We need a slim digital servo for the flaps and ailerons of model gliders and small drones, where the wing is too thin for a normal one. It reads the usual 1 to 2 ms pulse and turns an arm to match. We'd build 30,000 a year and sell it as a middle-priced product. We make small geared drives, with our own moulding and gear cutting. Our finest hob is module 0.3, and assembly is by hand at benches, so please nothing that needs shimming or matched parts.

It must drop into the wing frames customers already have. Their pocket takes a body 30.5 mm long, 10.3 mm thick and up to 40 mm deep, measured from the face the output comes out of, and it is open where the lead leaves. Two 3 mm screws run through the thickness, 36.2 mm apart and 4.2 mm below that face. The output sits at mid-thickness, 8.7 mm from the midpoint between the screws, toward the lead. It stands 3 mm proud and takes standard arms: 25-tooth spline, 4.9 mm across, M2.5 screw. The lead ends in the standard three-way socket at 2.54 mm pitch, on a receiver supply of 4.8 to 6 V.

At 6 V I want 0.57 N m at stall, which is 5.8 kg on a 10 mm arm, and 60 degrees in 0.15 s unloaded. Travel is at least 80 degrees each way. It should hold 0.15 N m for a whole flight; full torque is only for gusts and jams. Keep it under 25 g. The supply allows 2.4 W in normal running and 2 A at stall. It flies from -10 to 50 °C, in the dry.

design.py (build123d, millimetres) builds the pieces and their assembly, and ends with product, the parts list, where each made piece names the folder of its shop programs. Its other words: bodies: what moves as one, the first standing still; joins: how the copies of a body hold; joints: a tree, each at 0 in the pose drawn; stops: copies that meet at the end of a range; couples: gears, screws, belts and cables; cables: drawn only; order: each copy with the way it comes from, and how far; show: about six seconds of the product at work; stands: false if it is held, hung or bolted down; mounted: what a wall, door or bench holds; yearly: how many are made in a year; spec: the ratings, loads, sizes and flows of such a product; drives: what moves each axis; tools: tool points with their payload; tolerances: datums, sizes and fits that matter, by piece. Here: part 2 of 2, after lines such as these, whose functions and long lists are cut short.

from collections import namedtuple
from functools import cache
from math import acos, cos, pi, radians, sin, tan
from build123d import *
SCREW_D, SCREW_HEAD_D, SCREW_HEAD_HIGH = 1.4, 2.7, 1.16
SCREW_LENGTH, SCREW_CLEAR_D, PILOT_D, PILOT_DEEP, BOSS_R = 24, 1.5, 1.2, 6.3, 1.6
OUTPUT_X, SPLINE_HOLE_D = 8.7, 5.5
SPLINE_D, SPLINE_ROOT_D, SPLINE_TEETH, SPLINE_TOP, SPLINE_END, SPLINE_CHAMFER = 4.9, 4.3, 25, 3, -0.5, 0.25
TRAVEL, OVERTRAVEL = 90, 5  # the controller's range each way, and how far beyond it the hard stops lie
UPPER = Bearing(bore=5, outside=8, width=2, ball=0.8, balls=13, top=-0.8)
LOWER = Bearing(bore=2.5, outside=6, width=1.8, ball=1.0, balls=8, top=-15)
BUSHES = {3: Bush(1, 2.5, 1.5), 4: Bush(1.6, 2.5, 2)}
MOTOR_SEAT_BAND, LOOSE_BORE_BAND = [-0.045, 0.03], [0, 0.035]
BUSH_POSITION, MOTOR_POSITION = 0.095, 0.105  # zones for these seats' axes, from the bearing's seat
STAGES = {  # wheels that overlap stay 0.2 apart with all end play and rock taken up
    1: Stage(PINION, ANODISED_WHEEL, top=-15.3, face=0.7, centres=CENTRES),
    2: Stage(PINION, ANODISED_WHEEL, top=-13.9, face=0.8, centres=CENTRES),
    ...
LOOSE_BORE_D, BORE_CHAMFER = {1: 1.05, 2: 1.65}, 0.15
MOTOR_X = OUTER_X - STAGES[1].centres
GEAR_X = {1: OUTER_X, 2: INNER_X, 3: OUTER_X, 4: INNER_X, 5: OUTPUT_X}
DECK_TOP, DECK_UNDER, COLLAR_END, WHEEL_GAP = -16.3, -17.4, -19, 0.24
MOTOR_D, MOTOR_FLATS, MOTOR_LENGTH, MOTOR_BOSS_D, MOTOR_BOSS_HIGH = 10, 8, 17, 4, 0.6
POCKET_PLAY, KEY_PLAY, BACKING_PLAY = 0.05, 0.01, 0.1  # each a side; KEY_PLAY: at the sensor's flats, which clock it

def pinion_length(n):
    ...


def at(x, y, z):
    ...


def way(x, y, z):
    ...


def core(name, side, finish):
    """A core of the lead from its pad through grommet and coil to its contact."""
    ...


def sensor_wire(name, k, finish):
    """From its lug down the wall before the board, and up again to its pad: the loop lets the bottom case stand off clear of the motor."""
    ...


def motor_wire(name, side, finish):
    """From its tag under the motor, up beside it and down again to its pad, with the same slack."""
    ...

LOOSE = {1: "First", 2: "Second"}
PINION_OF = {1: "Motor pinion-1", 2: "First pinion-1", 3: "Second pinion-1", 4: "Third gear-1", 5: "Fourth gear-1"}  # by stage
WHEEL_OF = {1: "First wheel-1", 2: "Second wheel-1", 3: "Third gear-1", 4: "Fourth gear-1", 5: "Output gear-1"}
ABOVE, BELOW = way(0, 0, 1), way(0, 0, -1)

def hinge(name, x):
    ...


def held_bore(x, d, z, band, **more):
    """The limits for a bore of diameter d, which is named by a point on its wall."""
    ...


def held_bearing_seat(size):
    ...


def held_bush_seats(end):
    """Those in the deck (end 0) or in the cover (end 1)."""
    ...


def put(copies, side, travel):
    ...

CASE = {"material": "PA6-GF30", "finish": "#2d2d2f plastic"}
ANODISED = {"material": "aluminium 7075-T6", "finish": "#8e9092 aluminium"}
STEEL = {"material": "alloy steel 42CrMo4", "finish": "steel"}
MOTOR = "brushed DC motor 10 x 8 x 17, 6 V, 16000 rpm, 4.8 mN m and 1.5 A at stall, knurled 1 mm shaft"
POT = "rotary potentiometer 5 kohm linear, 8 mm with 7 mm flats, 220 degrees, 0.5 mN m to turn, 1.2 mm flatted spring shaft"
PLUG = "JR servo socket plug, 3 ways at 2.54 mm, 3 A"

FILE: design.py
UPPER_NAME, LOWER_NAME = "ball bearing MR85 5 x 8 x 2", "ball bearing 682X 2.5 x 6 x 1.8"
BUSH_NAMES = {n: f"plain bronze bush {bush.bore} x {bush.outside} x {bush.length}, bore H6" for n, bush in BUSHES.items()}

product = {
    "name": "Slim digital wing servo, 22 g",
    "yearly": 30000,
    "pieces": {
        "Gear cover": {"folder": "gear_cover", **CASE},
        "Middle case": {"folder": "middle_case", **CASE},
        "Bottom case": {"folder": "bottom_case", **CASE},
        "Label": {"folder": "label", "material": "PET", "finish": "#19191b plastic"},
        "Grommet": {"folder": "grommet", "material": "rubber EPDM", "finish": "black rubber"},
        "Output gear": {"folder": "output_gear", **STEEL, "finish": "#8e9092 steel"},
        **{f"{name} wheel": {"folder": f"{name.lower()}_wheel", **ANODISED} for name in LOOSE.values()},
        **{f"{name} pinion": {"folder": f"{name.lower()}_pinion", **STEEL} for name in LOOSE.values()},
        "Third gear": {"folder": "third_gear", **STEEL},
        "Fourth gear": {"folder": "fourth_gear", **STEEL},
        "Motor pinion": {"folder": "motor_pinion", "material": "brass C360", "finish": "brass"},
        "Control board": {"folder": "control_board", "material": "FR4", "finish": "green plastic"},
        "Case screw": {"bought": f"TAPPING {SCREW_D}x{SCREW_LENGTH}", "finish": "chrome"},
        "Outer bush": {"bought": BUSH_NAMES[3], "material": "phosphor bronze", "finish": "brass", "grams": 0.05},
        "Inner bush": {"bought": BUSH_NAMES[4], "material": "phosphor bronze", "finish": "brass", "grams": 0.05},
        "Upper outer ring": {"bought": UPPER_NAME, "material": "bearing steel 100Cr6", "finish": "steel", "grams": 0.18},
        "Upper inner ring": {"bought": UPPER_NAME, "material": "bearing steel 100Cr6", "finish": "steel", "grams": 0.12},
        "Lower outer ring": {"bought": LOWER_NAME, "material": "bearing steel 100Cr6", "finish": "steel", "grams": 0.14},
        "Lower inner ring": {"bought": LOWER_NAME, "material": "bearing steel 100Cr6", "finish": "steel", "grams": 0.07},
        "Motor": {"bought": MOTOR, "material": "steel DC01", "finish": "zinc steel", "grams": 6.4},
        "Motor shaft": {"bought": MOTOR, "material": "stainless steel 420", "finish": "steel", "grams": 0.12},
        "Potentiometer": {"bought": POT, "material": "PBT-GF30", "finish": "#1f7a5a plastic", "grams": 0.5},
        "Potentiometer shaft": {"bought": POT, "material": "stainless steel 420", "finish": "steel", "grams": 0.03},
        "Plug housing": {"bought": PLUG, "material": "PA6", "finish": "#1c1c1d plastic", "grams": 0.2},
        "Plug contact": {"bought": PLUG, "material": "phosphor bronze", "finish": "chrome", "grams": 0.08},
    },
    "bodies": {
        "case": ["Middle case-1"],
        "output": ["Output gear-1", "Upper inner ring-1", "Upper inner ring-2", "Lower inner ring-1", "Potentiometer shaft-1"],
        **{f"gear {n}": [f"{name} pinion-1", f"{name} wheel-1"] for n, name in LOOSE.items()},
        "gear 3": ["Third gear-1"],
        "gear 4": ["Fourth gear-1"],
        "rotor": ["Motor shaft-1", "Motor pinion-1"],
    },
    "joins": [
        *[[f"{name} wheel-1", f"{name} pinion-1", "press"] for name in LOOSE.values()],
        ["Motor pinion-1", "Motor shaft-1", "press"],
        *[[f"{name} bush-{k}", case, "press"] for name in ("Outer", "Inner") for k, case in ((1, "Middle case-1"), (2, "Gear cover-1"))],
        *[[f"Upper outer ring-{k}", "Gear cover-1", "press"] for k in (1, 2)],
        ["Lower outer ring-1", "Middle case-1", "press"],
        ["Motor-1", "Middle case-1", "glue"],
        ["Potentiometer-1", "Middle case-1", "glue"],
        ["Label-1", "Bottom case-1", "glue"],
        ["Label-2", "Bottom case-1", "glue"],
    ],
    "joints": [
        {**hinge("output", OUTPUT_X), "range": [-TRAVEL, TRAVEL]},
        *[hinge(f"gear {n}", GEAR_X[n]) for n in (4, 3, 2, 1)],
        hinge("rotor", MOTOR_X),
    ],
    "stops": [{"joint": "output", "at": side * (TRAVEL + OVERTRAVEL), "between": ["Output gear-1", "Middle case-1"]} for side in (-1, 1)],
    "couples": [
        {"follows": f"gear {n - 1}" if n > 1 else "rotor", "drive": f"gear {n}" if n < 5 else "output",
         "ratio": -STAGES[n].wheel.teeth / STAGES[n].pinion.teeth, "between": [PINION_OF[n], WHEEL_OF[n]]}
        for n in (5, 4, 3, 2, 1)],
    # Teeth, shafts, bushes and bearings run in 0.2 g of PTFE-filled synthetic grease, NLGI 1, for -40 to 120 C: friction 0.12 or less.
    # At 6 V, less 3 % in lead and bridge, and through greased gearing of 63 %: 0.59 N m at stall, a third of it for good. At 4.8 V: 0.47 N m.
    "drives": [{"joint": "output", "by": ["Motor-1", "Motor shaft-1"], "rated": 0.19, "peak": 0.59, "speed": 470, "brake": False}],
    "tools": [{"on": "Output gear-1", "at": at(OUTPUT_X, 10, SPLINE_TOP), "payload_kg": 5.8}],
    # Supply: 4.8 to 6 V from the receiver, 1.5 A at stall, by the red and brown cores to the board.
    # 3.3 V, 5 mA: regulator U1, for the controller U2 and the potentiometer.
    # Motor: bridge Q1 to Q4 (5 A) with gate drivers Q5 and Q6, each switch on its own pin of U2, by the red and black wires.
    # It is pulsed at 16 kHz, and its current freewheels in the bridge. Potentiometer: U2's analogue input, by three wires.
    # Command pulse: orange core, through R1 to U2's timer gate. No brake or stop button: U2 switches the bridge off.
    # Stall guard: when the wiper stands still for 2 s under drive, U2 cuts the duty to a third (0.5 A, 1 W) until it moves again.
    "cables": [
        core("ground", 1, "#7a3530 plastic"), core("supply", 0, "#e8232d plastic"), core("signal", -1, "#f58220 plastic"),
        sensor_wire("pot high", 1, "red plastic"), sensor_wire("wiper", 0, "white plastic"), sensor_wire("pot low", -1, "black plastic"),
        motor_wire("motor a", 1, "red plastic"), motor_wire("motor b", -1, "black plastic"),
    ],
    "order": [
        *[{"group": f"gear {n}", "steps": [{"put": [f"{name} pinion-1"]}, put([f"{name} wheel-1"], BELOW, 5)]} for n, name in LOOSE.items()],
        {"group": "motor", "steps": [{"put": ["Motor-1", "Motor shaft-1"]}, put(["Motor pinion-1"], ABOVE, 5)]},
        {"group": "deck", "steps": [{"put": ["Middle case-1"]}, put(["Outer bush-1", "Inner bush-1"], ABOVE, 10),
                                    put(["Lower outer ring-1", "Lower inner ring-1"], ABOVE, 10)]},
        # The wires are soldered to the board in the open; it is then pushed down its grooves, and the grommet into its notch.
        {"group": "bottom", "steps": [{"put": ["Bottom case-1"]}, put(["Control board-1"], ABOVE, 20), put(["Grommet-1"], ABOVE, 8)]},
        # The servo is stacked up in its cover, which lies face down. Each gear is greased on teeth and shaft as it goes in.
        {"put": ["Gear cover-1"]},
        put(["Outer bush-2", "Inner bush-2"], BELOW, 10),
        *[put([f"Upper outer ring-{k}", f"Upper inner ring-{k}"], BELOW, 10) for k in (1, 2)],
        *[put([gear], BELOW, 16) for gear in ("Output gear-1", "Fourth gear-1", "Third gear-1", "@gear 2", "@gear 1", "@deck")],
        put(["@motor"], BELOW, 10),
        # With the output at neutral, the sensor's shaft goes into its socket before the case is shut; what is left of the neutral's error is stored in U2.
        put(["Potentiometer-1", "Potentiometer shaft-1"], BELOW, 10),
        put(["@bottom"], BELOW, 20),
        put([f"Case screw-{k}" for k in (1, 2, 3, 4)], ABOVE, 28),
        put(["Label-1"], way(0, 1, 0), 5),
        put(["Label-2"], way(0, -1, 0), 5),
        put(["Plug housing-1", "Plug contact-1", "Plug contact-2", "Plug contact-3"], [1, 0, 0], 10),
    ],
    "show": [
        {"move": {"output": 60}, "seconds": 1}, {"move": {"output": -60}, "seconds": 1.5},
        {"move": {"output": TRAVEL}, "seconds": 1.5}, {"move": {"output": -TRAVEL}, "seconds": 1.5}, {"move": {"output": 0}, "seconds": 1},
    ],
    "tolerances": {
        "Middle case": {"features": [held_bearing_seat(LOWER), *held_bush_seats(0),
                                     held_bore(MOTOR_X, MOTOR_BOSS_D + POCKET_PLAY, DECK_UNDER, MOTOR_SEAT_BAND, position=MOTOR_POSITION)]},
        "Gear cover": {"features": [held_bearing_seat(UPPER), *held_bush_seats(1)]},
        **{f"{name} pinion": {"features": [held_bore(0, LOOSE_BORE_D[n], pinion_length(n) / 2, LOOSE_BORE_BAND)]} for n, name in LOOSE.items()},
    },
    "stands": False,
    "mounted": ["Gear cover-1"],
    "spec": {
        "grams": 22, "volts": 6, "watts": 2.4,  # running; 9 W at stall
        "mates": [["Output gear-1", "M2.5"]],
        "loads": [{"joint": "output", "newton_metres": 0.59}],
    },
}
